**Hand-over after the visit: rack carrier for a parts distributor**

The customer picks small parts from free-standing racks and wants the racks brought to the pickers. They need a low automated guided vehicle that drives under a rack, jacks it up, carries it off and sets it down. They and their sister sites will take 200 a year.

**The load.** A rack weighs up to 1,000 kg full. Its centre of mass is within 100 mm of its middle and up to 1,200 mm above the floor. Racks are 1,200 mm square and rest on two cross beams, 800 mm apart, with their undersides 300 mm above the floor. Between the legs 1,050 mm is free each way. Carried, the feet must clear the floor by at least 20 mm.

**The work**
- Raise a rack within 6 s.
- Drive at 1.2 m/s or more, and stop within 1.5 m on the level, laden.
- Turn on the spot under a raised rack that keeps its heading: a quarter turn within 4 s.
- Run 7 hours on a charge, driving a third of the time and laden for half of that.

**The site**
- Dry, dusty hall, 5 to 40 °C, sealed concrete. Ramps reach 4 %. Any one wheel may meet a spot 5 mm high or low, and a laden vehicle must still start there.
- Code labels lie on the floor and under the middle of each rack.
- The 48 V docks have two sprung shoes, one above the other, 38 mm apart, with their middle 87.5 mm above the floor.
- People walk the same aisles, so ISO 3691-4 applies.
- The goods lift allows 350 kg for the empty vehicle.

**Our side.** We cut, bend, weld and machine in house. Regular suppliers do castings, forgings, mouldings, extrusions, pressings, rubber, springs, coating and circuit boards, and the usual drive and sensor catalogues are open to us.

## Design

**What the rack asks of the vehicle**

I plan on 290 kg empty, so 1,290 kg or 12.7 kN laden. The lift raises the rack and about 90 kg of its own parts: 10.7 kN. Three limits shape the layout:
- The lowered top must pass under 300 mm.
- The swept circle must fit the diagonal between the legs, 1,050 × 1.414 = 1,485 mm.
- The centre line must stay open, because the labels lie above and below it.

**1. Nest the lift inside the turntable**

The rack keeps its heading while the vehicle turns, so the load plate needs a turntable on the lift. Stacked, the heights do not fit: the guide rods' stops end 249.5 mm above the floor, and a 44 mm slewing ring and 20 mm of plates on top would make 313.5 mm. So the screws and rods rise inside the slewing ring. Its bore has a radius of 177 mm, and the stops reach 167 mm. The plate then lies at 273 mm.

**2. Three screws round an open middle**

A central column would block both code cameras. A scissor with 600 mm arms starting at 10° would need 10.7 / tan 10° = 61 kN of push. I take three 25 × 5 ball screws on a 145 mm radius, with 60 mm of stroke.

- A load 100 mm off centre can put 10.7/3 + 9.81/3 × 200/145 = 8.1 kN on one screw, or pull one upward with 0.9 kN. Each screw therefore turns in a double-row angular-contact bearing, held both ways. Braking at 0.9 m/s² raises the 8.1 to about 12 kN, against which the bearing's static rating must still be checked.
- Four 25 mm guide rods take side loads.
- A 400 W servo through 20:1 gives 1.27 × 20 × 2π / 0.005 × 0.75 = 23.9 kN; its driver limits this to 21 kN. Speed is 12.5 mm/s.
- Two belts run side by side. The only brake is on the motor, so either belt must hold the load alone, at 10,700 × 0.005 / (2π × 0.0382) = 223 N.
- Screws and rods stand in bored pilots on a ground 14.5 mm plate. It rests on three spherical washers, one under each screw, so weld distortion and frame sag do not bend it.

**3. A turntable that needs no slip ring**

Both cameras stay on the frame; the upper one looks through a window in the middle of the plate. A 22-tooth pinion drives the ring's 198 teeth behind a 40:1 gearbox, which gives 1.27 × 360 × 0.85 = 388 N m at 50°/s. Turning a full rack over the floor at 20°/s, reached in 1 s, takes 240 kg m² × 0.35 = 84 N m.

The load plate is 10 mm aluminium, 940 × 780 mm. A 10 mm steel spider, 660 mm across, carries it out toward the beams. I estimate 125 MPa in the spider and 2.6 mm of droop. Two strips of hard polyurethane, 500 × 80 mm and 5 mm thick, lie on the plate under the beams. On the bare plate the rack's rear feet would keep only 19 mm at the foot of a 4 % ramp, 1 mm too little.

**4. Grip, laden and empty**

Six wheels on a rigid frame would leave the drive wheels hanging over a dip. Sprung drive wheels lose too. If they leave 30 % of the empty weight on the casters, they press with 2.0 kN in all and grip with 1.2 kN at a friction of 0.6. Stopping at 0.9 m/s² down a 4 % ramp asks 1,290 × (0.9 + 0.39) = 1.66 kN.

So each drive wheel shares a 20 mm steel rocker with a rear caster, and the frame rests on the two rocker pivots and the front casters. Wheel load now grows with the rack, to about 2.5 kN a wheel, or 3.0 kN of grip in all.

An uneven floor can still unload one pivot. A spring therefore presses each rocker's nose down: 12.4 N/mm × 40 mm = 496 N, 310 mm ahead of the pivot. That is 154 N m, or 670 N at the wheel even with no load on the rear caster. A screw draws the spring's cap down onto a fixed post, so the preload cannot be set wrongly.

The rocker turns 2° each way between rubber buffers. The crest of a 4 % ramp uses about 1.5°.

**5. Wheel drives**

| | Needed per wheel | Available |
|---|---|---|
| Climbing 4 %, laden, 2 % rolling resistance | 34 N m | 54 N m rated |
| Stopping down 4 % at 0.9 m/s² | 75 N m | 160 N m peak |
| Speed | 1.2 m/s | 1.41 m/s |

Each wheel has a 1 kW servo and a 20:1 right-angle gearbox, whose output bearings carry the wheel (5 kN radial). The motor tilts up 15° toward the rear.

**6. Frame and skin**

The frame is an 8 mm S355 base with two long ribs, 80 mm high, and a cross tube that takes the load to the pivots. Steel skirts have openings for lamps, buttons and charging contacts, and a plastic radio window on each side for the wireless client. The white covers are 3 mm ABS.

**7. Seeing and stopping**

A safety scanner stands at the front. Stop buttons, contact edges and scanner go to a two-channel relay with its own cable to each driver. Safety switches report "lift down" and "plate lengthwise", and the relay picks the scanner's field from them and the speeds of the four axes.

**8. Cables past a moving lift**

Power runs in a trough on the right and most signals in one on the left. Camera leads pass under the belts in saddles. The platform's three leads hang in S-shaped loops, tied level with half the stroke.

**How the pieces are made, at 200 vehicles a year**
- Base, ribs, brackets, spider: laser-cut, bent where needed. Ribs have tabs that locate them for welding.
- Pivot lugs: reamed in line after welding.
- Lift base, platform, spacer: plasma-cut, ground on both faces, with bores that must agree made in one set-up.
- Rockers: plasma-cut and milled.
- Load strips: cut from polyurethane sheet and glued to the load plate.
- Bearing housings, guide feet, spring seats and spring caps: turned.
- Wheel core: sand-cast iron, turned, with polyurethane injected onto a crowned rim.
- Covers: vacuum-formed, with 3° of draft on the body sides.
- Corner housings and hub caps: injection moulded, 400 of each.
- Bought: servos, gearboxes, ball screws, slewing ring, bearings, belts, casters, 48 V 40 Ah battery, drivers, sensors, buttons.

**Order of assembly**
1. Weld and coat the frame; fit front casters and lifting eyes.
2. Build screws and guides on the lift base; set it on its washers.
3. Fit troughs, lift drive and belts; jack the belts tight.
4. Fit cameras, switches and base-mounted units; pin in the rockers; draw the springs down.
5. Lower the platform; add turntable drive, slewing ring and guard.
6. Fit electronics, scanner, battery and corner housings.
7. Add skirts, edges and covers, then spider and load plate, which has its strips glued on.

For service, plate, spider and covers come off in that order, with 36 screws.

**Check against the brief**
- 1,000 kg, 100 mm off centre, 1,200 mm high: met by calculation on the level: braking at 0.9 m/s² adds 83 mm to the 100, so the spider has 125 × 583/400 = 182 MPa of S355's 355. Starting up a 4 % ramp at 0.9 m/s² would use 1.29 of the 1.4 m/s² at which the front casters lift; at the 0.5 m/s² set under weak spots it uses 0.89. That is to be tested, and so is overload.
- Under 300 mm: met, 273 + 5 = 278 mm over the strips on the load plate.
- Feet 20 mm clear: met on the level, with 338 − 300 = 38 mm, less about 5 mm for droop, sag and tyres. Met at the foot of a 4 % ramp too, where the rear feet lose about 9 mm more and keep 38 − 5 − 9 = 24 mm. Missed if a rear caster also stands in a 5 mm low spot there: the frame then rolls as well as pitches, which takes up to 5 mm more at one foot and leaves 19 mm, so the strips must become at least 2 mm thicker.
- Turning between the legs: met, 1,348 mm circle against 1,485.
- Quarter turn: met, 90/50 + 0.5 s of ramp = 2.3 s.
- Raising: met, 60/12.5 = 4.8 s plus short ramps.
- Speed: met, 1.41 m/s.
- Stopping: 1.41² / 1.8 + 0.15 s × 1.41 = 1.32 m; to be tested.
- 7 hours: 1,920 Wh allows 274 W on average. The 24 V side takes 6 × 24 = 144 W and rolling (1,290 + 290) × 0.2 × 1.41 / 6 / 0.85 = 87 W. Whether the other 43 W cover losses, starts and lifts must be worked out, or a larger battery fitted; to be tested.
- Docks, 48 V: met, contacts at 68.5 and 106.5 mm.
- Labels: one camera looks down and one up; reading is to be tested.
- Mass: the budget is 260 kg, but the groups add up to about 290 kg. Under 350 kg either way; to be weighed.
- 4 % ramps: met for travel, 1.5° of 2°, and torque, 34 of 54 N m climbing and 75 of 160 N m stopping.
- Starting on a 5 mm spot: missed if the spot takes all load off a pivot. The spring alone gives 670 × 0.6 = 400 N of grip; a start at 0.5 m/s² needs 1,290 × (0.5 + 0.2) / 2 = 450 N a wheel, and 700 N up a 4 % ramp. Stiffer springs and a gentler start are to be worked out, then tested.
- Dust and temperature: to be tested.
- ISO 3691-4: missed as long as one failed brake or gearbox can drop the rack beside people; the brake that this needs is under weak spots, as is the guarding behind. The rest is to be tested.

**Weak spots**

- With the load high and 100 mm aft, the front casters lift at an estimated 1.4 m/s². The drives are held to 0.9, but starting up a 4 % ramp at that rate would use most of the rest. Laden starts and laden stops in reverse are therefore held to 0.5 m/s², which uses 0.5 + 0.39 = 0.89 on the ramp. It costs a slower getaway and a longer stop from 0.3 m/s in reverse, 0.3² / (2 × 0.5) = 0.09 m instead of 0.05 m, which is to be tested with the rear contact edge.
- The lift screws have no brakes of their own. If the motor's brake or the gearbox fails, the rack drops, so before release the motor pulley, which turns twice as fast as the screws, must get a spring-applied brake that holds all three through the belts: 10,700 × 0.005 / (2π × 2) = 4.3 N m, plus a margin. The model does not have this brake yet. Still to be worked out are a brake that fits into the 56 mm between pulley and base, a stub for its hub, as the gearbox's shaft ends inside the pulley, a hold for its body on the motor mount, which slides to tighten the belts, and what closes it if the gearbox breaks while the lift moves.
- The scanner cannot see behind, so reversing is held to 0.3 m/s. The rear edge stands 6 mm proud, yet the stop takes 0.09 + 0.15 × 0.3 = 0.135 m, and the carried rack is wider than the edge. A rear scanner must be added before release.

design.py (build123d, millimetres) builds the pieces and their assembly, and ends with product, the parts list, where each made piece names the folder of its shop programs. Its other words: bodies: what moves as one, the first standing still; joins: how the copies of a body hold; joints: a tree, each at 0 in the pose drawn; stops: copies that meet at the end of a range; couples: gears, screws, belts and cables; rolls: how it runs on the floor; springs: their two ends; cables: drawn only; order: each copy with the way it comes from, and how far; show: about six seconds of the product at work; along: threaded on before the wire is fixed; carries: the load of its use; yearly: how many are made in a year; spec: the ratings, loads, sizes and flows of such a product; drives: what moves each axis; tools: tool points with their payload. Part 1 of 4:

FILE: design.py
"""Latent jack-up lifting AGV, 1000 kg: two drive wheels on rockers, four casters, a three-screw lift and a turntable.

x runs across, the lidar end is -y; the vehicle's left is +x.
"""

import functools
import math

from build123d import *


# Body
LENGTH, WIDTH, CORNER_R = 1190, 830, 150
CORNER_X, CORNER_Y = WIDTH / 2 - CORNER_R, LENGTH / 2 - CORNER_R
CLEARANCE, BASE_T = 20, 8
BASE_Z = CLEARANCE + BASE_T
RIM_Z, DECK_Z, COVER_Z, HUMP_Z = 157, 164, 239, 250
PLATE_TOP, PLATE_L, PLATE_W, PLATE_R, PLATE_T = 273, 940, 780, 250, 10
LOAD_STRIP, LOAD_STRIP_T, BEAM_PITCH = (500, 80), 5, 800  # on the plate, under the rack's beams; they keep its feet 20 clear at the foot of a ramp
EYE_D, RING_BOLT_R, OUTER_PITCH, PLATE_CHAMFER = 125, 227.5, 415, 1
RING_BORE_D, OUTER_BORE_D = 14, 18
RING_BORE_DEPTH, OUTER_BORE_DEPTH = 5.5, 6.5  # all ten holes are counterbores, filled by low-head screws M8 and M10 into the spider

# White covers
COVER_T, COVER_DRAFT, COVER_INSET, SEAM = 3, 3, 0.4, 3
SHOULDER_R, DECK_EDGE_R = 26, 7
STEP_NOSE_X, STEP_NOSE_Y, STEP_SWEEP, STEP_DRAFT, STEP_EDGE_R, STEP_FOOT_R = 92, -412, 33.5, 8, 8, 3
HUMP_W, HUMP_Y, HUMP_SLOPE = 390, 345, 22
POCKET_X, POCKET_Y, POCKET_L, POCKET_W, POCKET_DEPTH, POCKET_BLEND = 168, -516, 175, 50, 4, 10
OPENING_GAP, ARCH_R = 6, 110  # openings for the lift and the wheels
DECK_SCREW_R = 131
SEAM_POST, REAR_POST, COVER_POST_D = (324, 95), (240, 318), 12

# Skirts and what shows in them
SKIRT_T, SKIRT_END_Y, SKIRT_FLANGE, RIM_GAP = 2, 100, 30, 0.4
SIDE_FLANGES, END_FLANGE = {-1: (192, 385), 1: (258, 385)}, (70, 235)  # front and rear
SKIRT_SCREWS = [(396, -215), (396, -360), (150, -576), (396, 280), (396, 360), (150, 576)]
RECESS_ANGLE, RECESS_Z, FACET_R, FACET_TILT = 33, 103, 124, 8
BUTTON_Z, BUTTON_PITCH = 127, 53
REAR_STOP_X, REAR_STOP_Z, REAR_STOP_DEPTH, REAR_STOP_D = 215, 115, 18, 56  # the second stop button and the battery isolator
LAMP_ANGLE, LAMP_Z, LAMP_H, LENS_T = 25.5, 60, 22, 2
LENS_ANGLE, LENS_H = LAMP_ANGLE + 1.7, LAMP_H + 8
HOUSING_R = CORNER_R - SKIRT_T - 0.3
HOUSING_WALL, HOUSING_ANGLE, HOUSING_FOOT, MOULD_DRAFT = 3, 40, 3.5, 0.6
HOUSING_SCREW, LAMP_BOARD_X, LAMP_POST_Y = (99, 75), 116, 70
WINDOW_W, WINDOW_H, WINDOW_Z, WINDOW_SCREWS = 81, 94, 87.5, (66, 78)
LENS_Z, LENS_D, EMITTER_Z, EMITTER_D = 72, 28, 102, 14
PANEL_Y, PANEL_Z, PANEL_L, PANEL_H, PANEL_T = 259, 96, 183, 84, 10
SURROUND_R, SURROUND_BORE_R, SURROUND_T, SURROUND_EDGE_R = 125, 97, 9, 3
RELIEF_R, RELIEF_RISE, RELIEF_DEPTH = 95, 8, 5  # behind the surround, 4 clear of the rocking wheel
SURROUND_SCREWS = [(y, z) for y in (-110, 110) for z in (-25, 25)]  # from the axle
BASE_FULL_Y, BUMPER_INSET, BUMPER_PROUD, BUMPER_Y, BUMPER_TOP = 390, 10, 6, 425, 33
LIDAR_Y, LIDAR_Z, GUARD_D, GUARD_W, GUARD_BACK, GUARD_T, GUARD_TOP = -488, 110, 120, 76, 56, 4, 240

# Frame
RIB_T, RIB_H, RIB_X, RIB_L, TAB_L, TAB_PLAY = 8, 80, 212, 1100, 40, 0.3
LONG_TABS, CROSS_TABS = (-510, 0, 340), (-110, 110)
CROSS_RIB_Y, CROSS_RIB_H, SIDE_RIB_Y, SIDE_RIB_L, SIDE_RIB_H = -335, 60, -154, 162, 30
TUBE_Y, TUBE_W, TUBE_H, TUBE_WALL, TUBE_R = 220, 60, 50, 4, 6
TUBE_FRONT, TUBE_BACK, TUBE_TOP = TUBE_Y - TUBE_W / 2, TUBE_Y + TUBE_W / 2, BASE_Z + TUBE_H
BAY_RIB_Y, BAY_RIB_H = -197, TUBE_H
TIE_D, TIE_PITCH, TIE_EDGE = 9, 100, 16
WHEEL_NOTCH_X, COLLAR_D, COLLAR_WALL, COLLAR_H = 338, 110, 5, 44
CASTER_X, CASTER_Y, CASTER_H, CASTER_WHEEL_D, CASTER_TRAIL, CASTER_BOLTS, CASTER_OPENING_D = 295, 425, 100, 75, 22, 70, 150
SEAT_T, SEAT_R, SEAT_SPAN, SEAT_END_X = 8, 10, 156, 345
# With load plate and covers off, the unladen vehicle hangs from four eyes, on legs up to 45 degrees from the vertical; two eyes alone are rated for 500 kg.
# With plate and covers on, it hangs from four M10 swivel lifting points of 400 kg each, screwed into the spider in place of the outer plate screws
EYE_BOSS_AT, EYE_BOSS_D, EYE_BOSS_H = [(250, -546), (275, 535)], 35, 40
EYEBOLT_D, EYEBOLT_L, EYEBOLT_H, EYEBOLT_COLLAR, EYEBOLT_RING = 16, 27, 62, (35, 12), (35, 63)  # DIN 580 M16

# Drive wheels
WHEEL_D, WHEEL_W, WHEEL_X, CORE_D, CAP_T = 180, 50, 391, 154, 3
AXLE_Z = WHEEL_D / 2
CROWN_D, CROWN_FOOT, CROWN_EDGE = 166, 4, 6  # the core's crown, which keys the tread
CORE_BORE_D, CORE_WEB, HUB_D, HUB_BOLT_R, LIGHTENING = 136, (16, 26), 31.5, 25, (20, 49)
SNAP_Z, SNAP, FINGER_X, PRY_W, PRY_H, PRY_Y = 38, 0.7, (38, 54), 8, 1, 55

# Rockers
# Each joins a drive wheel to the rear caster of its side, and the frame rests on the two pivots and the front casters.
# The pivots stand over the cross tube. A spring presses each rocker's nose down, so the drive wheel keeps its grip where an uneven floor takes the load off its pivot.
# Rated load: 1000 kg, its centre within 100 of the turning axis and up to 1200 above the floor; the drives' ramps are set for it to 0.9 m/s2 at most, and to 0.5 for laden starts and laden stops in reverse.
# A wheel travels 8 each way, enough for the foot and the crest of a 5 % ramp; when the nose meets its buffer, the rear contact edge is still 7 above the floor.
PIVOT_Y, PIVOT_Z, ROCK, MOTOR_TILT = 230, 116, 2, 15
ROCKER_X, ROCKER_T, HEAD_R, LIGHT_HOLE = 352, 20, 66, (104, 108, 36)
NOSE_Y, NECK_Y, NECK_Z, BACK_Z, TUBE_GAP, KNEE_Y, TAIL_TOP = -140, -96, 125, 148, 7, 360, 140
GEAR_SEAT_D, GEAR_RECESS_D, GEAR_BOLT_R = 90.05, 120, 53
TOOLING_HOLES = [(-100, 62), (165, 116), (300, 120)]
PIN_D, PIN_END, PIN_CHAMFER, BUSH_D, BUSH_L, BUSH_FLANGE_D, BUSH_FLANGE_T = 25, 6, 1.5, 28, 21.5, 35, 1.5
LUG_T, LUG_R, LUG_SPAN, LUG_FOOT, SLEEVE_D, SLEEVE_PLAY, END_PLAY = 12, 26, 58, 20, 42, 0.2, 0.5
LUG_OUT, SLEEVE_L = LUG_SPAN / 2 + LUG_T, LUG_SPAN - END_PLAY - 2 * BUSH_FLANGE_T
KEEPER, KEEPER_T, KEEPER_BITE, KEEPER_PLAY, KEEPER_SCREWS = (22, 44), 4, 4, 0.2, [(21, -13), (21, 13)]
CASTER_BRACKET, CASTER_BRACKET_T, CASTER_BRACKET_X = (120, 100), 12, 13
BUFFER, BUFFER_T, BUFFER_Y = (24, 36), 8, -122
YOKE_X, YOKE_SPAN, YOKE_H, YOKE_FOOT, YOKE_SCREW = 338, 72, 68, 73, 61  # the rocker stop, over the nose
# The spring stands on an arm of the rocker, round a post of the frame. A long screw draws its cap down onto the post, whose length sets the preload.
SPRING_X, SPRING_Y, SPRING_D, SPRING_WIRE, SPRING_COILS, SPRING_FREE, SPRING_L = 275, -80, 45, 5, 8, 120, 80
ARM_Y, ARM_Z, ARM_T, ARM_W, ARM_R, ARM_BORE_D, ARM_FILLET = -73, 55, 12, 22, 23, 30, 6
SPRING_SEAT_T, SPRING_SEAT_BORE_D, SPRING_CAP_T, SPRING_SPIGOT_H, SPRING_PLAY = 3, 26, 5, 5, 0.5
SPRING_Z, SPRING_SPIGOT_D = ARM_Z + ARM_T + SPRING_SEAT_T, SPRING_D - 2 * SPRING_WIRE - SPRING_PLAY
SPRING_POST_D, SPRING_POST_L, SPRING_SCREW_D, SPRING_THREAD = 18, SPRING_Z + SPRING_L - SPRING_SPIGOT_H - CLEARANCE, 10, 38

# Lift
# Screws and guides stand in bored pilots on a ground plate of their own. It rests on three spherical washers, one under each screw,
# so the load passes straight through it, and neither weld distortion nor the frame's sag bends it.
STROKE, LEAD, SCREW_R, SCREW_D, JOURNAL_D, NUT_BOLT_R = 60, 5, 145, 25, 20, 25.5
TRIP, OVERRUN = 0.5, 2  # from each end of the stroke to its limit switch, and to its hard stop
GROUND_T = 14.5  # 15 mm plate, ground on both faces
LIFT_SEAT_D, LIFT_SEAT_T, CONE_D, CONE_ANGLE = 80, 10, 18, 120
BALL_WASHER_D, BALL_WASHER_BORE, BALL_WASHER_R, BALL_WASHER_RISE = 21, 10.5, 15, 2  # DIN 6319 C
LIFT_BASE_Z = CLEARANCE + LIFT_SEAT_T + BALL_WASHER_RISE
BED_Z = LIFT_BASE_Z + GROUND_T
SPIGOT_H, PILOT_DEPTH, PILOT_PLAY = 3, 4, 0.03
PLATFORM_Z, PLATFORM_R, PLATFORM_FLATS, PLATFORM_BORE_R, PASSAGE = 180, 208, 398, 85, 2
GUIDES, GUIDE_D, STOP_D, STOP_T = [(118, -92), (-118, -92), (52, 140), (-52, 140)], 25, 34, 5.5
BUSHING_D, BUSHING_L, BUSHING_PLAY, BUSHING_FLANGE, BUSHING_FLANGE_D, BUSHING_BOLT_R = 40, 112, 0.1, 50, 62, 25.5  # LMK25L
BUSHING_Z = PLATFORM_Z + 2  # the flange lies in a bored recess
GUIDE_TOP = BUSHING_Z + STROKE + OVERRUN
GUIDE_FOOT_H, FOOT_FLOOR, FOOT_SPIGOT_D = BUSHING_Z - OVERRUN - BUSHING_L - BED_Z, 6, 20
BEARING_D, BEARING_W, BEARING_Z = 47, 20.6, 10  # 3204
CUP_D, CUP_H, CUP_BOLT_R, CUP_SPIGOT_D, CUP_THROAT_D, CUP_THREAD = 84, 36, 34, 48, 40, 14
CLIP_GROOVE_D, CLIP_GROOVE_W = 49.5, 1.85  # DIN 472, 47 x 1.75
# Two belts run side by side; either holds the rated load alone, which pulls 223 N in it.
BELT_PITCH, BELT_W, BELT_GAP, PULLEY_Z, PULLEY_W, SCREW_TEETH, MOTOR_TEETH = 5, 15, 0.4, 38, 34, 48, 24  # HTD 5M
BELT_Z = BED_Z + PULLEY_Z + PULLEY_W / 2
LIFT_MOTOR_Y, MOUNT_T, MOUNT_W, MOUNT_SCREWS, MOUNT_SLOT = 301, 5, 62, (180, 24), 12
JACK_TAB_Y, JACK_TAB_W, JACK_TAB_H, JACK_Z, JACK_L = -42, 26, 36, 25, 25
# Limit switches: the flag's paddle reaches the lower one just under the stroke, and the upper one just over it.
SWITCH_AT, SWITCH_Z, SWITCH_WALL, SWITCH_GAP, SWITCH_SLOT, PADDLE_H = (-93, -160), 75, 26, 2, 6, 16
SWITCH_HEIGHTS = (SWITCH_Z, SWITCH_Z + STROKE + PADDLE_H + 2 * TRIP)
# The safety switch beside them faces the flag's stem, and is on only in the lowest 8 of the stroke, where the plate is clear of any rack.
STEM_X, LOWERED, SWITCH_EAR = (-31, -17), 8, (26, 34)
LOWERED_AT = (sum(STEM_X) / 2, SWITCH_Z + TRIP + LOWERED)
SWITCH_SPOTS = [*[(0, z) for z in SWITCH_HEIGHTS], LOWERED_AT]
FLAG_HOLES, SWITCH_FOOT_HOLES = [(-22, 18), (0, 18)], [(-13, -20), (13, -20)]

# Turntable
MODULE, RING_TEETH, PINION_TEETH, BACKLASH = 2.5, 198, 22, 0.12
PINION_Y = -MODULE * (RING_TEETH + PINION_TEETH) / 2
SPIDER_T, RACE_R, SLEW_BORE_R, SLEW_BOLT_R, SLEW_H = 10, 206, 177, 190, 30
PLATFORM_TOP = PLATFORM_Z + GROUND_T
SLEW_Z = PLATFORM_TOP + GROUND_T
SPIDER_Z = PLATE_TOP - PLATE_T - SPIDER_T
# The spider carries the plate to within 60 of its sides, on screws of its own in the slewing gear. With 1000 kg on two beams 800 apart the plate
# droops 2.6 at 45 MPa and the spider has 125 MPa; the most loaded of the spider's screws takes 8 kN, and of the plate's 1.2 kN.
SPIDER_R, SPIDER_LIGHT_R, SPOKE_W, SPIDER_SCREWS = 330, 208, 44, 18
TONGUE_R, TONGUE_ROOT, TONGUE_WEB, SPACER_GAP = 45, (0, -100, 130), 10, 2
DOWEL_D, DOWEL_L, DOWEL_ANGLE = 8, 30, -30
PINION_H, PINION_FACE, PINION_HUB_D, PINION_FILLET, KEYWAY_R = 40, 25, 40, 1, 0.5
PINION_RECESS_D, PINION_BORE_L = 31, 35  # washer and screw lie sunk, under the spider
SHROUD_R, SHROUD_NOSE_R, SHROUD_T, SHROUD_Z = 253, 46, 1.5, (173, SPIDER_Z - 3)
SHROUD_ANGLES, SHROUD_EAR_W, SHROUD_THREAD = (-150, -30, 50, 130), 24, 10
HOME_R, HOME_ANGLE, GLASS_D, GLASS_T, GLASS_BOLT_R = 228, -75, 165, 3, 73

# Servos (IEC flanges) and right-angle planetary gearboxes
SERVO_80 = dict(frame=80, length=165, pilot=70, bolt_r=45, screw=6, shaft=19, reach=35)
SERVO_60 = dict(frame=60, length=135, pilot=50, bolt_r=35, screw=5, shaft=14, reach=30)
WHEEL_GEAR = dict(d=90, depth=85, neck=85, pilot=90, pilot_h=10, flange=118, bolt_r=GEAR_BOLT_R, screw=6, servo=SERVO_80, ratio=20)
LIFT_GEAR = dict(d=60, depth=70, neck=58, pilot=40, pilot_h=3, flange=0, bolt_r=26, screw=5, servo=SERVO_60, ratio=10, shaft=14, shoulder=11, reach=44)
TURN_GEAR = dict(d=80, depth=82, neck=64, pilot=50, pilot_h=3, flange=0, bolt_r=34, screw=6, servo=SERVO_60, ratio=40, shaft=20, shoulder=9, reach=43)
KEYS = {14: (5, 3), 19: (6, 3.5), 20: (6, 3.5)}  # DIN 6885: shaft, key size, depth in the shaft
SERVO_PLUG, SERVO_PLUG_AT = (18, 16, 26), (45, 17)  # size; the power-and-brake plug and the encoder plug from the motor's end
MOUNT_TOP = BED_Z + PULLEY_Z + PULLEY_W + LIFT_GEAR["shoulder"]
PINION_Z = SLEW_Z - TONGUE_WEB + TURN_GEAR["shoulder"]

# Cameras, electrics and their brackets
BRACKET_T = 3
BRIDGE_Z, BRIDGE_SPAN, BRIDGE_W, BRIDGE_SCREWS, CAMERA_EARS = 120, 148, 64, (176, 28), (26, 12)
LIGHT_D, LIGHT_BORE_D, FLOOR_LIGHT_SCREWS, RACK_LIGHT_SCREWS, LIGHT_DROP = 104, 44, (84, 30), (74, 50), 50
LIDAR_FEET, LIDAR_SCREWS, GUARD_SCREWS, GUARD_SCREW_Z = (148, 76), (70, 70), 50, 132
FRONT_WALL_Y, REAR_WALL_Y, WALL_FOOT = -587.5, 583, (51, 22)
INSULATOR_T, CONTACT_T, CONTACT_PITCH, CONTACT_SCREWS = 6, 4, 38, 34
STUD_D, STUD_L, STUD_SPIGOT_D, STUD_THREAD, LUG_RING_T, LUG_BARREL_D, LUG_REACH = 12, 18, 8, 10, 1.5, 7, 24
BATTERY_Y, BATTERY, STRAP_X, STRAP_T, STRAP_SCREW = 448, (380, 180, 190), 124, 2, 14
MAT_L, MAT_R, MAT_T, MAT_SQUEEZED = 170, 6, 6, 4
END_STOP_L, END_STOP_H, END_STOP_GAP = 70, 36, 1
STRAP_W, STRAP_R, STRAP_SPAN, STRAP_END = 35, 3, BATTERY[1] + 0.6, BATTERY[1] / 2 + STRAP_SCREW + 10
TRAY_Y, TRAY_L, TRAY_W, TRAY_T, TRAY_RISE, TRAY_SCREWS = -448, 404, 200, 5, 10, (380, 180)
TRAY_Z = BASE_Z + TRAY_RISE + TRAY_T
TROUGH_X, TROUGH_W, TROUGH_H, TROUGH_T, TROUGH_THREAD, TROUGH_PITCH = 192, 30, 50, 1.5, 9, TUBE_Y - BAY_RIB_Y
SADDLE_X, SADDLE_L, SADDLE_SPAN, SADDLE_H, SADDLE_T, SADDLE_SCREW = 126, 44, 20, 12, 1.5, 19
BOARD_AT, BOARD, BOARD_T, BOARD_RISE = (146, -448), (100, 140), 1.6, 10
BOARD_POSTS = [(x, y) for x in (-45, 45) for y in (-65, 0, 65)]
# The control board's sockets: two rows along its sides and one along each end.
BOARD_SOCKETS = {
    **{name: (-41, y) for name, y in (("right lamp", -50), ("right start", -34), ("right selector", -18), ("computer", 18), ("switch", 34), ("safety", 50))},
    **{name: (41, y) for name, y in (("left lamp", -50), ("left start", -34), ("rack light", -18), ("speaker", 18), ("left bus", 50))},
    **{name: (x, 62) for name, x in (("right bus", -26), ("supply", -6), ("battery", 11), ("inertial", 27))},
    **{name: (x, -62) for name, x in (("lift down", -21), ("lift up", -1), ("floor light", 19))},
}
LAMP_SOCKET, LIGHT_SOCKET = (52, 0), (0, -42)
SOCKET_D, SOCKET_H = 12, 6  # M12 sockets of scanner, cameras and speaker
LAMP_BOARD = (150, 26)
SPEAKER_AT, SPEAKER_BOLT_R = (160, 298), 36
EAR, EAR_T = 6, 3
# Bought units that stand on two ears: length between the ears, width, height, and columns and rows of plugs on top.
UNITS = {
    "Wheel driver": (112, 45, 84, 7, 1),
    "Axis driver": (112, 32, 78, 7, 1),
    "Computer": (130, 100, 52, 4, 1),
    "Ethernet switch": (60, 60, 30, 3, 3),
    "Safety relay": (72, 64, 42, 5, 3),
    "Converter": (116, 70, 40, 3, 1),
    "Distribution block": (108, 48, 40, 6, 2),
    "Fuse": (62, 30, 36, 3, 1),
    "Contactor": (56, 44, 58, 3, 1),
    "Wireless client": (76, 30, 92, 1, 1),
    "Inertial sensor": (36, 30, 16, 1, 1),
}
# Where they stand: x, y, z and the turn about z.
STANDS = {
    "Wheel driver": [(side * 311.5, -250, BASE_Z, 90) for side in (1, -1)],
    "Axis driver": [(side * 362, -250, BASE_Z, 90) for side in (1, -1)],
    "Computer": [(-146, TRAY_Y, TRAY_Z, 90)],
    "Ethernet switch": [(-50, -393, TRAY_Z, 0)],
    "Safety relay": [(44, -383, TRAY_Z, 0)],
    "Converter": [(-130, -292, BASE_Z, 0)],
    "Distribution block": [(-130, -230, BASE_Z, 0)],
    "Fuse": [(-278, 286, BASE_Z, 0)],
    "Contactor": [(-250, -250, BASE_Z, 90)],
    "Wireless client": [(280, 282, BASE_Z, 0)],
    "Inertial sensor": [(250, -250, BASE_Z, 90)],
}

LEAD_IN = 0.5

# Metric screws: coarse pitch (M12 x 1 is the proximity switches') and medium clearance hole.
PITCH = {3: 0.5, 4: 0.7, 5: 0.8, 6: 1, 8: 1.25, 10: 1.5, 12: 1, 16: 2}
CLEAR = {3: 3.4, 4: 4.5, 5: 5.5, 6: 6.6, 8: 9, 10: 11}
UP = (Align.CENTER, Align.CENTER, Align.MIN)
DOWN = (Align.CENTER, Align.CENTER, Align.MAX)
CUT = Mode.SUBTRACT
FLIP = Rot(180, 0, 0)


# ---------------------------------------------------------------- patterns and features


def polar(r, angle):
    return r * math.cos(math.radians(angle)), r * math.sin(math.radians(angle))


def ring(r, count, start=0, at=(0, 0)):
    """Points on a bolt circle."""
    return [(at[0] + x, at[1] + y) for x, y in (polar(r, start + 360 * k / count) for k in range(count))]


def grid(pitch, at=(0, 0)):
    """The four corners of a rectangle."""
    return [(at[0] + i * pitch[0] / 2, at[1] + j * pitch[1] / 2) for j in (-1, 1) for i in (1, -1)]


def mirrored(points):
    return [(side * x, y) for side in (1, -1) for x, y in points]


def above(points, z):
    """Places on a face that looks up."""
    return [Pos(x, y, z) for x, y in points]


def below(points, z):
    """Places on a face that looks down."""
    return [Pos(x, y, z) * FLIP for x, y in points]


def facing(origin, z_dir, x_dir=(0, 0, 1)):
    return Plane(origin, x_dir, z_dir).location


def each(outer, inner):
    """Every inner place within every outer one."""
    return [a * b for a in outer for b in inner]


def plan(places):
    return [(p.position.X, p.position.Y) for p in places]


def holes(places, d, depth):
    """Holes from each place into the piece in hand."""
    with Locations(*places):
        Cylinder(d / 2, depth, align=DOWN, mode=CUT)


def blind_taps(places, d, depth):
    """Tapped holes, drilled three pitches deeper."""
    holes(places, d, depth)
    holes(places, d - PITCH[d], depth + 3 * PITCH[d])


def countersinks(places, d, depth):
    """Clearance holes for ISO 10642 heads."""
    holes(places, CLEAR[d], depth)
    with Locations(*places):
        Cone(d / 2, 1.12 * d + 0.05, 0.62 * d + 0.05, align=DOWN, mode=CUT)


def lead_in(d):
    """The chamfer of a bore that is entered from z = 0."""
    Cone(d / 2 + LEAD_IN, d / 2, LEAD_IN, align=UP, mode=CUT)


def disc(d, z0, z1, mode=Mode.ADD):
    with Locations((0, 0, z0)):
        Cylinder(d / 2, z1 - z0, align=UP, mode=mode)


def block(x, y, z, mode=Mode.ADD):
    """A box between two values of each coordinate."""
    with Locations((sum(x) / 2, sum(y) / 2, sum(z) / 2)):
        Box(abs(x[1] - x[0]), abs(y[1] - y[0]), abs(z[1] - z[0]), mode=mode)


def section(points, plane=Plane.XZ):
    """A closed outline as a face, for revolve or extrude."""
    return Face(Wire.make_polygon([plane.from_local_coords(p) for p in points]))


def bent(line, t, r, plane=Plane.XZ):
    """The section of a bent strip: t thick to the left of the line, with inside radius r."""
    points = [Vector(p) for p in line]
    lefts = [Vector(0, 0, 1).cross(b - a).normalized() for a, b in zip(points, points[1:])]
    others = [p + (m + n) * (t / (1 + m.dot(n))) for p, m, n in zip(points, [lefts[0], *lefts], [*lefts, lefts[-1]])]
    face = Face(Wire.make_polygon(points + others[::-1]))
    for k in range(1, len(points) - 1):
        inside, outside = (others[k], points[k]) if lefts[k - 1].cross(lefts[k]).Z > 0 else (points[k], others[k])
        for corner, radius in ((inside, r), (outside, r + t)):
            face = face.fillet_2d(radius, [face.vertices().sort_by_distance(corner)[0]])
    return plane * face


def hat(span, height, foot, t, r, plane=Plane.XZ):
    """A hat section standing on z = 0: inside span and height, feet out to +-foot."""
    return bent([(-foot, 0), (-span / 2, 0), (-span / 2, height), (span / 2, height), (span / 2, 0), (foot, 0)], t, r, plane)


def hull(circles, grow=0):
    """The face that a taut band encloses round circles (x, y, r), listed anticlockwise."""
    rounds = [(Vector(x, y), r + grow) for x, y, r in circles]
    pairs = list(zip(rounds, rounds[1:] + rounds[:1]))
    normals = [(b - a).normalized().rotate(Axis.Z, -math.degrees(math.acos((r - s) / (b - a).length))) for (a, r), (b, s) in pairs]
    edges = []
    for ((a, r), (b, s)), n, m in zip(pairs, normals, normals[1:] + normals[:1]):
        edges.append(Edge.make_line(a + n * r, b + n * s))
        edges.append(Edge.make_tangent_arc(b + n * s, Vector(0, 0, 1).cross(n), b + m * s))
    return Face(Wire(edges))


def gear(teeth, phase=0):
    """The outline of a 20 degree involute gear, thinned by half the backlash."""
    pitch, angle = MODULE * teeth / 2, math.radians(20)
    base, root, tip = pitch * math.cos(angle), pitch - 1.25 * MODULE, pitch + MODULE

    def half(r):
        roll = math.acos(min(base / r, 1))
        return math.degrees((math.pi * MODULE - BACKLASH) / (4 * pitch) + math.tan(angle) - angle - math.tan(roll) + roll)

    start = max(base, root)
    radii = [start + (tip - start) * f for f in ((0, 0.1, 0.3, 0.65, 1) if base > root else (0, 0.5, 1))]
    edges = []
    for k in range(teeth):
        middle = phase + 360 * k / teeth
        for side in (-1, 1):
            flank = [polar(r, middle + side * half(r)) for r in radii]
            edges += [Edge.make_three_point_arc(*flank[i : i + 3]) for i in range(0, len(flank) - 1, 2)]
            if base > root:
                edges.append(Edge.make_line(polar(root, middle + side * half(root)), flank[0]))
        edges.append(Edge.make_three_point_arc(*(polar(tip, middle + side * half(tip)) for side in (-1, 0, 1))))
        edges.append(Edge.make_line(polar(root, middle + half(root)), polar(root, middle + 360 / teeth - half(root))))
    return Face(Wire(edges))


def key_top(shaft):
    size, depth = KEYS[shaft]
    return shaft / 2 - depth + size


def key(shaft, z0, z1, mode=Mode.ADD):
    """A parallel key on +x of a shaft along z, or its seat."""
    size, depth = KEYS[shaft]
    with BuildSketch(Plane((shaft / 2 - depth, 0, (z0 + z1) / 2), (0, 0, 1), (1, 0, 0))) as outline:
        SlotOverall(z1 - z0, size)
    extrude(outline.sketch, size, mode=mode)


def keyed_bore(shaft, z0, z1):
    disc(shaft, z0, z1, CUT)
    block((0, key_top(shaft) + 0.3), (-KEYS[shaft][0] / 2, KEYS[shaft][0] / 2), (z0, z1), CUT)


def round_corners(sketch, r):
    fillet(sketch.vertices(), r)


def pitch_r(teeth):
    """The radius over the tips of an HTD 5M pulley."""
    return teeth * BELT_PITCH / (2 * math.pi) - 0.57


def ears(name):
    length = UNITS[name][0]
    return [(side * (length / 2 + EAR), 0) for side in (-1, 1)]


def sockets(name):
    """The middles of the plugs on top of a bought unit."""
    length, width, _, columns, rows = UNITS[name]
    return [((k + 0.5) * length / columns - length / 2, (j + 0.5) * width / rows - width / 2) for j in range(rows) for k in range(columns)]


# ---------------------------------------------------------------- places

SIDES = [Rot(0, 0, 0), Rot(0, 0, 180)]  # left, right
CASTERS = grid((2 * CASTER_X, 2 * CASTER_Y))
CASTER_SEATS = [Pos(x, y, 0) * Rot(0, 0, 0 if x > 0 else 180) for x, y in CASTERS]  # front left and right, rear left and right
SIDE_RIBS = [Pos(side * (RIB_X + RIB_T / 2), SIDE_RIB_Y, BASE_Z) * Rot(0, 0, 90 - 90 * side) for side in (1, -1)]
END_STOPS = [Pos(side * (BATTERY[0] / 2 + END_STOP_GAP + RIB_T / 2), BATTERY_Y, BASE_Z) * Rot(0, 0, 90) for side in (1, -1)]
MOTOR_WAY = (0, *polar(1, MOTOR_TILT))
WHEELS = [facing((side * (WHEEL_X - WHEEL_W / 2), 0, AXLE_Z), (side, 0, 0), MOTOR_WAY) for side in (1, -1)]
WHEEL_GEARS = [facing((side * ROCKER_X, 0, AXLE_Z), (side, 0, 0), MOTOR_WAY) for side in (1, -1)]
ROCKERS = [Plane.YZ.offset(side * ROCKER_X).location for side in (1, -1)]
LUGS = each(ROCKERS, [Pos(0, 0, LUG_SPAN / 2), Pos(0, 0, -LUG_OUT)])
PIVOTS = [facing((side * ROCKER_X, PIVOT_Y, PIVOT_Z), (side, 0, 0), (0, -1, 0)) for side in (1, -1)]
BUFFERS = above(mirrored([(ROCKER_X, BUFFER_Y)]), BASE_Z) + below(mirrored([(ROCKER_X, BUFFER_Y)]), BASE_Z + YOKE_H)
YOKES = above(mirrored([(YOKE_X, BUFFER_Y)]), BASE_Z)
YOKE_FEET = each(YOKES, above(mirrored([(YOKE_SCREW, 0)]), SEAT_T))
SPRINGS = mirrored([(SPRING_X, SPRING_Y)])
SPRING_ARMS = [Pos(*SPRINGS[0], ARM_Z), Pos(*SPRINGS[1], ARM_Z + ARM_T) * Rot(0, 180, 0)]  # the right one is turned over
KEEPER_HOLES = [(PIVOT_Y - x, PIVOT_Z + y) for x, y in KEEPER_SCREWS]
COVER_POSTS = mirrored([(SEAM_POST[0], -SEAM_POST[1]), SEAM_POST, REAR_POST])
BALL_SCREWS = ring(SCREW_R, 3, -90)
NUT_BOLTS = [p for at in BALL_SCREWS for p in ring(NUT_BOLT_R, 4, 45, at)]
CUP_BOLTS = [p for at in BALL_SCREWS for p in ring(CUP_BOLT_R, 4, 45, at)]
GUIDE_BOLTS = [p for at in GUIDES for p in ring(BUSHING_BOLT_R, 4, 45, at)]
SLEW_BOLTS = ring(SLEW_BOLT_R, 12, 15)
DOWELS = mirrored([polar(SLEW_BOLT_R, DOWEL_ANGLE)])
RING_BOLTS, OUTER_BOLTS = ring(RING_BOLT_R, 6), grid((OUTER_PITCH, OUTER_PITCH))
PLATE_HOLES = [(RING_BOLTS, 8, RING_BORE_D, RING_BORE_DEPTH), (OUTER_BOLTS, 10, OUTER_BORE_D, OUTER_BORE_DEPTH)]
SPIDER_BOLTS = ring(RING_BOLT_R, SPIDER_SCREWS, 180 / SPIDER_SCREWS)
HOME_TARGETS = ring(HOME_R, 2, HOME_ANGLE)  # the plate lies lengthwise at either
SHROUD_EARS = [facing((*polar(SHROUD_R, angle), GROUND_T / 2), (*polar(1, angle), 0)) for angle in SHROUD_ANGLES]  # two on each half of the spacer
MOUNT_AT = Pos(0, LIFT_MOTOR_Y, BASE_Z)
JACKS = [facing((side * MOUNT_SCREWS[0] / 2, JACK_TAB_Y + MOUNT_T, JACK_Z), (0, 1, 0)) for side in (1, -1)]  # on the motor mount
LIFT_GEAR_AT = Pos(0, LIFT_MOTOR_Y, MOUNT_TOP) * Rot(0, 180, 0)
TURN_GEAR_AT = Pos(0, PINION_Y, SLEW_Z - TONGUE_WEB)
FLAG_AT = Pos(*SWITCH_AT, 0) * Rot(0, 0, -90)
SWITCH_BRACKET_AT = FLAG_AT * Pos(0, -SWITCH_WALL, BASE_Z)
FLAG_SCREWS = plan(each([FLAG_AT], above(FLAG_HOLES, 0)))
SWITCH_FEET = plan(each([SWITCH_BRACKET_AT], above(SWITCH_FOOT_HOLES, 0)))
BRIDGE_AT = Rot(0, 0, 90)
BRIDGE_FEET = plan(each([BRIDGE_AT], above(grid(BRIDGE_SCREWS), 0)))
SADDLE_FEET = grid((2 * SADDLE_X, 2 * SADDLE_SCREW))
TROUGHS = [Pos(side * TROUGH_X, BAY_RIB_Y + TROUGH_PITCH / 2, TUBE_TOP) * Rot(0, 0, 90 - 90 * side) for side in (1, -1)]
CORNERS = [Pos(side * CORNER_X, -CORNER_Y, 0) * Rot(0, 0, -90 + 45 * side) for side in (1, -1)]
FACET = Plane((FACET_R, 0, RECESS_Z), (0, 1, 0), (math.cos(math.radians(FACET_TILT)), 0, math.sin(math.radians(FACET_TILT))))
BUTTONS = [FACET.location * Pos(k * BUTTON_PITCH, BUTTON_Z - RECESS_Z, 0) for k in (-1, 0, 1)]
REAR_STOP, ISOLATOR_AT = [facing((side * REAR_STOP_X, LENGTH / 2 - REAR_STOP_DEPTH, REAR_STOP_Z), (0, 1, 0), (-1, 0, 0)) for side in (1, -1)]
BUTTON_AT = {
    "start": each(CORNERS, BUTTONS[:1]),
    "reset": [CORNERS[0] * BUTTONS[1]],
    "stop": [CORNERS[1] * BUTTONS[1], REAR_STOP],
    "selector": each(CORNERS, BUTTONS[2:]),
}
HOUSING_SCREWS = each(CORNERS, above([(HOUSING_SCREW[0], side * HOUSING_SCREW[1]) for side in (-1, 1)], BASE_Z + HOUSING_FOOT))
DECK_SCREWS = each(CORNERS, [Pos(DECK_SCREW_R, 0, DECK_Z)])
LAMP_BOARD_AT = facing((LAMP_BOARD_X - BOARD_T, 0, LAMP_Z), (1, 0, 0), (0, 1, 0))
SURROUNDS = [facing((side * WIDTH / 2, 0, AXLE_Z), (side, 0, 0), (0, side, 0)) for side in (1, -1)]
PANELS = [facing((side * WIDTH / 2, PANEL_Y, PANEL_Z), (side, 0, 0), (0, side, 0)) for side in (1, -1)]
FLANGE_SCREWS = mirrored(SKIRT_SCREWS)
BOARD_SCREWS = [(BOARD_AT[0] + x, BOARD_AT[1] + y) for x, y in BOARD_POSTS]
WALLS = [Pos(0, FRONT_WALL_Y, BASE_Z), Pos(0, REAR_WALL_Y, BASE_Z) * Rot(0, 0, 180)]
WALL_FEET = each(WALLS, above(mirrored([WALL_FOOT]), BRACKET_T))
FRONT_FACE = facing((0, FRONT_WALL_Y, WINDOW_Z), (0, -1, 0), (1, 0, 0))
REAR_FACE = facing((0, REAR_WALL_Y, WINDOW_Z), (0, 1, 0), (-1, 0, 0))
STRAP_FEET = grid((2 * STRAP_X, BATTERY[1] + 2 * STRAP_SCREW), (0, BATTERY_Y))
UNIT_AT = {name: [Pos(x, y, z) * Rot(0, 0, turn) for x, y, z, turn in stands] for name, stands in STANDS.items()}
UNIT_SCREWS = {name: each(places, above(ears(name), EAR_T)) for name, places in UNIT_AT.items()}
ON_BASE = [name for name in STANDS if STANDS[name][0][2] == BASE_Z]
ON_TRAY = [name for name in STANDS if STANDS[name][0][2] == TRAY_Z]


LIDAR_SOCKETS = [facing((-52 - SOCKET_H, y, 22), (-1, 0, 0)) for y in (25, 0)]
CODE_SOCKET = facing((0, 20 + SOCKET_H, 17), (0, 1, 0))
OBSTACLE_SOCKET = Pos(0, -20, -BRACKET_T - 26 - SOCKET_H) * FLIP
SPEAKER_SOCKET = Pos(0, 0, 28 + SOCKET_H)


def add_sockets(*places):
    with Locations(*places):
        Cylinder(SOCKET_D / 2, SOCKET_H + 1, align=DOWN)


def motor_seat(box):
    """Where the servo's flange lies on a gearbox."""
    return facing((box["neck"], 0, -box["depth"]), (-1, 0, 0), (0, 0, 1))


def motor_bolts(servo):
    return above(ring(servo["bolt_r"], 4, 45), 0)


def motor_screws(servo):
    return below(ring(servo["bolt_r"], 4, 45), -8)


WHEEL_MOTORS = [p * motor_seat(WHEEL_GEAR) * Rot(0, 0, 90 * side) for p, side in zip(WHEEL_GEARS, (1, -1))]  # plugs up
LIFT_MOTOR_AT = LIFT_GEAR_AT * motor_seat(LIFT_GEAR)
TURN_MOTOR_AT = TURN_GEAR_AT * motor_seat(TURN_GEAR)


# ---------------------------------------------------------------- covers, skirts and load plate


def drafted_body(top, edge_r, wall):
    """The body's outline, drafted from under the rim up to top and rounded there, less a wall."""
    inset = COVER_INSET + wall - 10 * math.tan(math.radians(COVER_DRAFT))
    with BuildPart() as body:
        with BuildSketch(Plane.XY.offset(RIM_Z - 10)):
            RectangleRounded(WIDTH - 2 * inset, LENGTH - 2 * inset, CORNER_R - inset)
        extrude(amount=top - wall - RIM_Z + 10, taper=COVER_DRAFT)
        fillet(body.faces().sort_by(Axis.Z)[-1].edges(), edge_r - wall)
    return body.part


@functools.cache
def front_form(wall):
    """The front cover as a solid: low deck, swept step and two pockets. With a wall it is the inside."""
    sweep = math.radians(STEP_SWEEP)
    nose_y = STEP_NOSE_Y + wall - (DECK_Z - RIM_Z + 10) * math.tan(math.radians(STEP_DRAFT))
    nose_x = STEP_NOSE_X - (nose_y - STEP_NOSE_Y) * math.tan(sweep / 2)
    far = WIDTH / 2 + 50
    far_y = nose_y + (far - nose_x) * math.tan(sweep)
    with BuildPart() as step:
        with BuildSketch(Plane.XY.offset(RIM_Z - 10)):
            Polygon((-far, 80), (-far, far_y), (-nose_x, nose_y), (nose_x, nose_y), (far, far_y), (far, 80), align=None)
        extrude(amount=COVER_Z - RIM_Z + 20, taper=STEP_DRAFT)
        fillet([e for e in step.edges() if e.center().Y < nose_y + 20 and abs(e.tangent_at().Z) > 0.9], 20 - wall)
        add(drafted_body(COVER_Z, SHOULDER_R, wall), mode=Mode.INTERSECT)
        walls = [f for f in step.faces() if f.normal_at().Y < -0.5]
        rim = [e for f in walls for e in f.edges() if sum(e in g.edges() for g in walls) == 1 and e.center().Z > RIM_Z]
        fillet(rim, STEP_EDGE_R - wall)
    with BuildPart() as form:
        add(drafted_body(DECK_Z, DECK_EDGE_R, wall))
        add(step.part)
        fillet([e for e in form.edges() if abs(e.center().Z - DECK_Z + wall) < 0.01 and e.center().Y < 0 and crease(form.part, e) > 45], STEP_FOOT_R + wall)
        with BuildSketch(Plane.XY.offset(DECK_Z - wall)) as pockets:
            with Locations(*mirrored([(POCKET_X, POCKET_Y)])):
                RectangleRounded(POCKET_L + wall / 2, POCKET_W + wall / 2, 18 + wall / 4)
        extrude(pockets.sketch, amount=-POCKET_DEPTH, taper=62, mode=CUT)
        for z, r in ((DECK_Z, POCKET_BLEND - wall), (DECK_Z - POCKET_DEPTH, POCKET_BLEND + wall)):
            fillet([e for e in form.edges() if abs(e.center().Z - z + wall) < 0.01 and e.center().Y < STEP_NOSE_Y - 20 and crease(form.part, e) > 20], r)
        split(bisect_by=Plane.XZ.offset(-20), keep=Keep.TOP)
    return form.part


def crease(solid, edge):
    """The angle between the two faces at an edge."""
    a, b = [face.normal_at(edge @ 0.5) for face in solid.faces() if edge in face.edges()]
    return a.get_angle(b)


@functools.cache
def rear_form(wall):
    """The rear cover as a solid, with the hump over the battery's terminals."""
    rise, foot_z = HUMP_Z - COVER_Z + SHOULDER_R + 4, COVER_Z - SHOULDER_R - 4 - wall
    run = rise / math.tan(math.radians(HUMP_SLOPE))
    size = HUMP_W + 2 * run - 2 * wall * math.tan(math.radians(HUMP_SLOPE / 2))
    with BuildPart() as hump:
        with BuildSketch(Plane.XY.offset(foot_z)):
            with Locations((0, HUMP_Y + HUMP_W / 2)):
                RectangleRounded(size, size, run + 25)
        extrude(amount=rise, taper=90 - HUMP_SLOPE)
        fillet(hump.faces().sort_by(Axis.Z)[-1].edges(), 40 - wall)
        add(drafted_body(HUMP_Z + 0.5, SHOULDER_R, wall), mode=Mode.INTERSECT)
        creases = [e for e in hump.edges() if e.center().Z > foot_z + 0.1 and crease(hump.part, e) > 8]
        fillet(creases, 9 - wall)
    with BuildPart() as form:
        add(drafted_body(COVER_Z, SHOULDER_R, wall))
        add(hump.part)
        split(bisect_by=Plane.XZ.offset(20), keep=Keep.BOTTOM)
    return form.part


def shroud_outline(grow=0):
    """The inside of the guard round ring gear and pinion."""
    return hull([(0, 0, SHROUD_R), (0, PINION_Y, SHROUD_NOSE_R)], grow)


def lift_opening():
    """The opening under the plate, in which the guard rises."""
    return shroud_outline(SHROUD_T + OPENING_GAP)


def guard_outline(grow=0):
    with BuildSketch() as outline:
        with Locations((0, LIDAR_Y)):
            Circle(GUARD_D / 2 + grow)
        split(bisect_by=Plane((0, LIDAR_Y + GUARD_BACK - 10, 0), z_dir=(0, -1, 0)))
        with Locations((0, LIDAR_Y + (GUARD_BACK + grow) / 2)):
            if grow:
                RectangleRounded(GUARD_W + 4 * grow + 2, GUARD_BACK + grow, 4)
            else:
                Rectangle(GUARD_W, GUARD_BACK)
    return outline.sketch

def trim_cover(end):
    """Trims the cover in hand at rim and seam, and opens it for the lift and the wheels."""
    split(bisect_by=Plane.XY.offset(RIM_Z))
    split(bisect_by=Plane((0, end * SEAM / 2, 0), z_dir=(0, end, 0)))
    extrude(lift_opening(), PLATE_TOP, dir=(0, 0, 1), mode=CUT)
    with Locations((0, 0, AXLE_Z)):
        Cylinder(ARCH_R, WIDTH + 20, rotation=(0, 90, 0), mode=CUT)
    holes(above([(x, y) for x, y in COVER_POSTS if y * end > 0], COVER_Z), CLEAR[6], COVER_T)


def make_front_cover():
    outside, inside = front_form(0), front_form(COVER_T)
    with BuildPart() as cover:
        add(outside)
        add(inside, mode=CUT)
        trim_cover(-1)
        extrude(guard_outline(1), PLATE_TOP, mode=CUT)
        holes(DECK_SCREWS, CLEAR[6], COVER_T)
    return cover.part


def make_rear_cover():
    outside, inside = rear_form(0), rear_form(COVER_T)
    with BuildPart() as cover:
        add(outside)
        add(inside, mode=CUT)
        trim_cover(1)
    return cover.part


def skirt_band(end):
    """A skirt before its openings: a rolled U with four flanges that are screwed to the base."""
    with BuildSketch(Plane.XY.offset(BASE_Z)) as band:
        RectangleRounded(WIDTH, LENGTH, CORNER_R)
        RectangleRounded(WIDTH - 2 * SKIRT_T, LENGTH - 2 * SKIRT_T, CORNER_R - SKIRT_T, mode=CUT)
        with Locations((0, end * (SKIRT_END_Y + LENGTH / 2))):
            Rectangle(WIDTH + 10, LENGTH, mode=Mode.INTERSECT)
    extrude(band.sketch, RIM_Z - RIM_GAP - BASE_Z)
    for side in (1, -1):
        for (start, stop), corner, out, along in (
            (SIDE_FLANGES[end], Vector(side * WIDTH / 2, 0, BASE_Z), Vector(side, 0, 0), Vector(0, end, 0)),
            (END_FLANGE, Vector(0, end * LENGTH / 2, BASE_Z), Vector(0, end, 0), Vector(side, 0, 0)),
        ):
            across = Plane(corner + along * start, out, out.cross(Vector(0, 0, 1)))
            relief = section([(-2 * SKIRT_T, 0), (1, 0), (1, 2 * SKIRT_T + 1), (-2 * SKIRT_T, 2 * SKIRT_T + 1)], across).moved(Pos(along * -2))
            extrude(relief, stop - start + 4, dir=along, mode=CUT)
            extrude(bent([(-SKIRT_FLANGE, 0), (0, 0), (0, 10)], SKIRT_T, SKIRT_T, across), stop - start, dir=along)
    holes(above([(x, y) for x, y in FLANGE_SCREWS if y * end > 0], BASE_Z + SKIRT_T), CLEAR[5], SKIRT_T)
    holes([p for p in each(SURROUNDS, above(SURROUND_SCREWS, 0)) if p.position.Y * end > 0], CLEAR[3], SKIRT_T)


def window(place, length, height, r=2):
    """An opening through the skirt in hand."""
    with BuildSketch(Plane(place)) as opening:
        RectangleRounded(length, height, r)
    extrude(opening.sketch, 14, both=True, mode=CUT)


def sector(angle, r0, r1, z0, z1, place=Location(), mode=Mode.ADD):
    """A piece of ring to each side of the place's x axis."""
    plane = Plane(place * Rot(0, 0, -angle) * Plane.XZ.location)
    revolve(section([(r0, z0), (r1, z0), (r1, z1), (r0, z1)], plane), Axis(place.position, (0, 0, 1)), 2 * angle, mode=mode)


def make_front_skirt():
    with BuildPart() as skirt:
        skirt_band(-1)
        window(FRONT_FACE, WINDOW_W, WINDOW_H)
        for corner in CORNERS:
            sector(RECESS_ANGLE, CORNER_R - 5, CORNER_R + 5, RECESS_Z, RIM_Z, corner, CUT)
            sector(LAMP_ANGLE, CORNER_R - 5, CORNER_R + 5, LAMP_Z - LAMP_H / 2, LAMP_Z + LAMP_H / 2, corner, CUT)
    return skirt.part


def make_rear_skirt():
    with BuildPart() as skirt:
        skirt_band(1)
        window(REAR_FACE, WINDOW_W, WINDOW_H)  # for the charging contacts
        holes(each([REAR_STOP, ISOLATOR_AT], [Pos(0, 0, REAR_STOP_DEPTH)]), REAR_STOP_D, SKIRT_T)
        for panel in PANELS:
            window(panel, PANEL_L - 24, PANEL_H - 24, 6)
    return skirt.part


def make_stop_bracket():
    """Holds the rear stop button, or the isolator, sunk behind the skirt."""
    rise = REAR_STOP_DEPTH - SKIRT_T
    with BuildPart() as bracket:
        extrude(hat(REAR_STOP_D + 6, rise, REAR_STOP_D / 2 + 17, SKIRT_T, SKIRT_T), REAR_STOP_D / 2 + 6, both=True)
        holes([Pos(0, 0, rise + SKIRT_T)], 22.4, SKIRT_T)
    return bracket.part


def make_side_panel():
    """Radio window in the steel skirt."""
    with BuildPart() as panel:
        with BuildSketch():
            RectangleRounded(PANEL_L, PANEL_H, 4)
        extrude(amount=PANEL_T)
    return panel.part


def surround_outline():
    with BuildSketch() as outline:
        Circle(SURROUND_R)
        Circle(SURROUND_BORE_R, mode=CUT)
        split(bisect_by=Plane((0, CLEARANCE - AXLE_Z, 0), z_dir=(0, 1, 0)))
        round_corners(outline, 4)
    return outline.sketch


def make_wheel_surround():
    with BuildPart() as surround:
        extrude(surround_outline(), SURROUND_T)
        fillet(surround.faces().sort_by(Axis.Z)[-1].edges(), SURROUND_EDGE_R)
        extrude(hull([(0, RELIEF_RISE, RELIEF_R), (0, -AXLE_Z, RELIEF_R)]), RELIEF_DEPTH, dir=(0, 0, 1), mode=CUT)
        holes(below(SURROUND_SCREWS, 0), 4, 6)  # for M3 heat-set inserts
    return surround.part


def recess_box(wall):
    """The room of the button recess, grown by a wall; it opens outward with the mould's draft."""
    half, roof = CORNER_R * math.sin(math.radians(RECESS_ANGLE)), RIM_Z - 2
    with BuildPart() as box:
        with BuildSketch(Plane.YZ.offset(CORNER_R + 2)):
            with Locations((0, (RECESS_Z + roof) / 2)):
                RectangleRounded(2 * (half + wall), roof - RECESS_Z + 2 * wall, 1 + wall)
        extrude(amount=-50, taper=MOULD_DRAFT)
        split(bisect_by=FACET.offset(-wall))
    return box.part


def make_corner_housing():
    """Stands behind the skirt's corner: the button recess, the lamp's seat and the boss for the deck screw. It is drawn from the mould along x."""
    top, wall, slope = DECK_Z - COVER_T, HOUSING_WALL, math.tan(math.radians(MOULD_DRAFT))
    screw_x, foot_z = HOUSING_SCREW[0], BASE_Z + HOUSING_FOOT
    with BuildPart() as housing:
        extrude(section([(80, BASE_Z), (CORNER_R, BASE_Z), *[(x, foot_z + (x - screw_x) * slope) for x in (CORNER_R, 80)]]), CORNER_R, both=True)
        sector(HOUSING_ANGLE + 2, 112, CORNER_R + 4, BASE_Z, top, mode=Mode.INTERSECT)
        sector(HOUSING_ANGLE, HOUSING_R - wall - 0.8, CORNER_R + 2, BASE_Z, RIM_Z - 1)
        add(recess_box(wall))
        with Locations(*[facing((LAMP_BOARD_X, y, LAMP_Z), (1, 0, 0)) for y in (-LAMP_POST_Y, LAMP_POST_Y)]):
            Cone(3, 3.3, 14, align=UP)
        behind_skirt = [(0, BASE_Z), (HOUSING_R, BASE_Z), (HOUSING_R, RIM_Z - 1), (HOUSING_R - 3, RIM_Z - 1), (HOUSING_R - 3, RIM_Z + 0.5), (0, RIM_Z + 0.5)]
        revolve(section(behind_skirt, Plane.YZ), Axis.Z, mode=Mode.INTERSECT)
        with Locations((DECK_SCREW_R, 0, RIM_Z)):
            Cone(6.6, 6.5, top - RIM_Z, align=UP)
        add(recess_box(0), mode=CUT)
        sector(LAMP_ANGLE, HOUSING_R - 6, CORNER_R, LAMP_Z - LAMP_H / 2, LAMP_Z + LAMP_H / 2, mode=CUT)
        sector(LENS_ANGLE + 0.5, HOUSING_R - LENS_T, CORNER_R, LAMP_Z - LENS_H / 2 - 0.3, LAMP_Z + LENS_H / 2 + 0.3, mode=CUT)
        holes([facing((LAMP_BOARD_X, y, LAMP_Z), (-1, 0, 0)) for y in (-LAMP_POST_Y, LAMP_POST_Y)], 2.3, 9)
        for button, d in zip(BUTTONS, (19.4, 22.4, 22.4)):  # IEC 60947-5-1 panel holes
            holes([facing((button * Pos(0, 0, -wall / 2)).position + Vector(5, 0, 0), (1, 0, 0))], d, 10)
        holes([Pos(DECK_SCREW_R, 0, top)], 7, 8)  # for an M6 heat-set insert
        holes(above([(screw_x, s * HOUSING_SCREW[1]) for s in (-1, 1)], foot_z + 1), CLEAR[5], HOUSING_FOOT + 1)
    return housing.part


def make_lamp_lens():
    with BuildPart() as lens:
        sector(LENS_ANGLE, HOUSING_R - LENS_T, HOUSING_R, -LENS_H / 2, LENS_H / 2)
    return lens.part


def make_camera_window():
    with BuildPart() as pane:
        with BuildSketch():
            RectangleRounded(WINDOW_W + 15, WINDOW_H + 14, 4)
            for z, d in ((LENS_Z, LENS_D), (EMITTER_Z, EMITTER_D)):
                with Locations((0, z - WINDOW_Z)):
                    Circle(d / 2 + 1, mode=CUT)
        extrude(amount=3)
        holes(above(grid(WINDOW_SCREWS), 3), CLEAR[4], 3)
    return pane.part


def make_lidar_guard():
    back = LIDAR_Y + GUARD_BACK
    with BuildPart() as guard:
        line = [(back, GUARD_SCREW_Z - 12), (back, GUARD_TOP), (LIDAR_Y - GUARD_D, GUARD_TOP)]
        extrude(bent(line, GUARD_T, 5, Plane.YZ), GUARD_D, both=True)
        extrude(guard_outline(), GUARD_TOP, mode=Mode.INTERSECT)
        holes([facing((s * GUARD_SCREWS / 2, back, GUARD_SCREW_Z), (0, 1, 0)) for s in (-1, 1)], CLEAR[5], GUARD_T)
    return guard.part


def plate_outline():
    with BuildSketch() as outline:
        RectangleRounded(PLATE_W, PLATE_L, PLATE_R)
        Circle(EYE_D / 2, mode=CUT)
    return outline.sketch


def make_load_plate():
    with BuildPart() as plate:
        extrude(plate_outline(), PLATE_T)
        chamfer(plate.faces().sort_by(Axis.Z)[-1].edges(), PLATE_CHAMFER)
        for points, thread, d, depth in PLATE_HOLES:
            holes(above(points, PLATE_T), CLEAR[thread], PLATE_T)
            holes(above(points, PLATE_T), d, depth)
    return plate.part


def make_load_strip():
    """Hard polyurethane, on which a beam of the rack rests."""
    with BuildPart() as strip:
        with BuildSketch():
            RectangleRounded(*LOAD_STRIP, 4)
        extrude(amount=LOAD_STRIP_T)
    return strip.part


def make_bumper():
    """Rubber contact edge round one end of the base."""
    with BuildPart() as bumper:
        for grow, z0, z1, mode in ((BUMPER_PROUD, CLEARANCE, BUMPER_TOP, Mode.ADD), (-BUMPER_INSET, CLEARANCE, BUMPER_TOP, CUT), (0.2, BASE_Z - 0.2, BUMPER_TOP, CUT)):
            with BuildSketch(Plane.XY.offset(z0)):
                RectangleRounded(WIDTH + 2 * grow, LENGTH + 2 * grow, CORNER_R + grow)
            extrude(amount=z1 - z0, mode=mode)
            if mode == Mode.ADD:
                fillet(bumper.edges().filter_by(Plane.XY), 3)
        split(bisect_by=Plane((0, -BUMPER_Y, 0), z_dir=(0, -1, 0)))
    return bumper.part


def make_lidar():
    with BuildPart() as lidar:
        block((-52, 52), (-52, GUARD_BACK - GUARD_T), (0, 44))
        fillet(lidar.edges().filter_by(Axis.Z), 8)
        foot, r = DECK_Z + 2 - LIDAR_Z, GUARD_D / 2 - 1
        revolve(section([(0, 44), (r, 44), (r, foot + 2.5), (r - 1.5, foot + 4), (r - 6, foot + 4), (r - 10, foot), (0, foot)]), Axis.Z)  # a dish with a raised rim
        split(bisect_by=Plane((0, GUARD_BACK - GUARD_T, 0), z_dir=(0, -1, 0)))
        add_sockets(*LIDAR_SOCKETS)
        holes(below(grid(LIDAR_SCREWS), 0), 5, 10)
        holes([facing((s * GUARD_SCREWS / 2, GUARD_BACK - GUARD_T, GUARD_SCREW_Z - LIDAR_Z), (0, 1, 0)) for s in (-1, 1)], 5, 10)
    return lidar.part


def make_lidar_head():
    foot = DECK_Z + 2 - LIDAR_Z
    with BuildPart() as head:
        revolve(section([(0, foot), (33, foot), (33, foot + 4), (30, foot + 6), (31.5, foot + 56), (38, foot + 58), (38, foot + 65), (37, foot + 66), (0, foot + 66)]), Axis.Z)
    return head.part


def make_start_button():
    with BuildPart() as button:
        revolve(section([(0, -30), (9.5, -30), (9.5, 0), (11, 0), (11, 3), (9.5, 5), (7.5, 5), (7.5, 3.5), (6.5, 3.5), (6.5, 5), (0, 5.4)]), Axis.Z)
    return button.part


def make_stop_button():
    with BuildPart() as button:
        revolve(section([(0, -34), (11, -34), (11, 0), (14.5, 0), (14.5, 5), (10, 5), (10, 10), (17.5, 11), (17.5, 18), (15, 21), (8, 22.5), (0, 23)]), Axis.Z)
    return button.part


def make_reset_button():
    with BuildPart() as button:
        revolve(section([(0, -34), (11, -34), (11, 0), (14.5, 0), (14.5, 4), (13, 6), (11, 6), (11, 5), (0, 5)]), Axis.Z)
    return button.part


def make_selector():
    with BuildPart() as selector:
        revolve(section([(0, -34), (11, -34), (11, 0), (14.5, 0), (14.5, 5), (13, 8), (0, 8)]), Axis.Z)
        with BuildSketch(Plane.XY.offset(8)):
            SlotOverall(24, 7, rotation=90)
        extrude(amount=6, taper=5)
    return selector.part


ISOLATOR_STUDS = [facing((side * 12, 33, -26), (0, 1, 0)) for side in (-1, 1)]


def make_isolator():
    """Its body lies behind the bracket; the key is turned a quarter, or drawn to lock the vehicle out."""
    with BuildPart() as isolator:
        with BuildSketch(Plane.XY.offset(-SKIRT_T)):
            RectangleRounded(46, 46, 5)
        extrude(amount=-42)
        disc(22, -SKIRT_T, 8)
        with BuildSketch(Plane.XY.offset(8)):
            SlotOverall(20, 6, rotation=90)
        extrude(amount=14)
        with Locations(*ISOLATOR_STUDS):
            Cylinder(7, 11, align=DOWN)
    return isolator.part
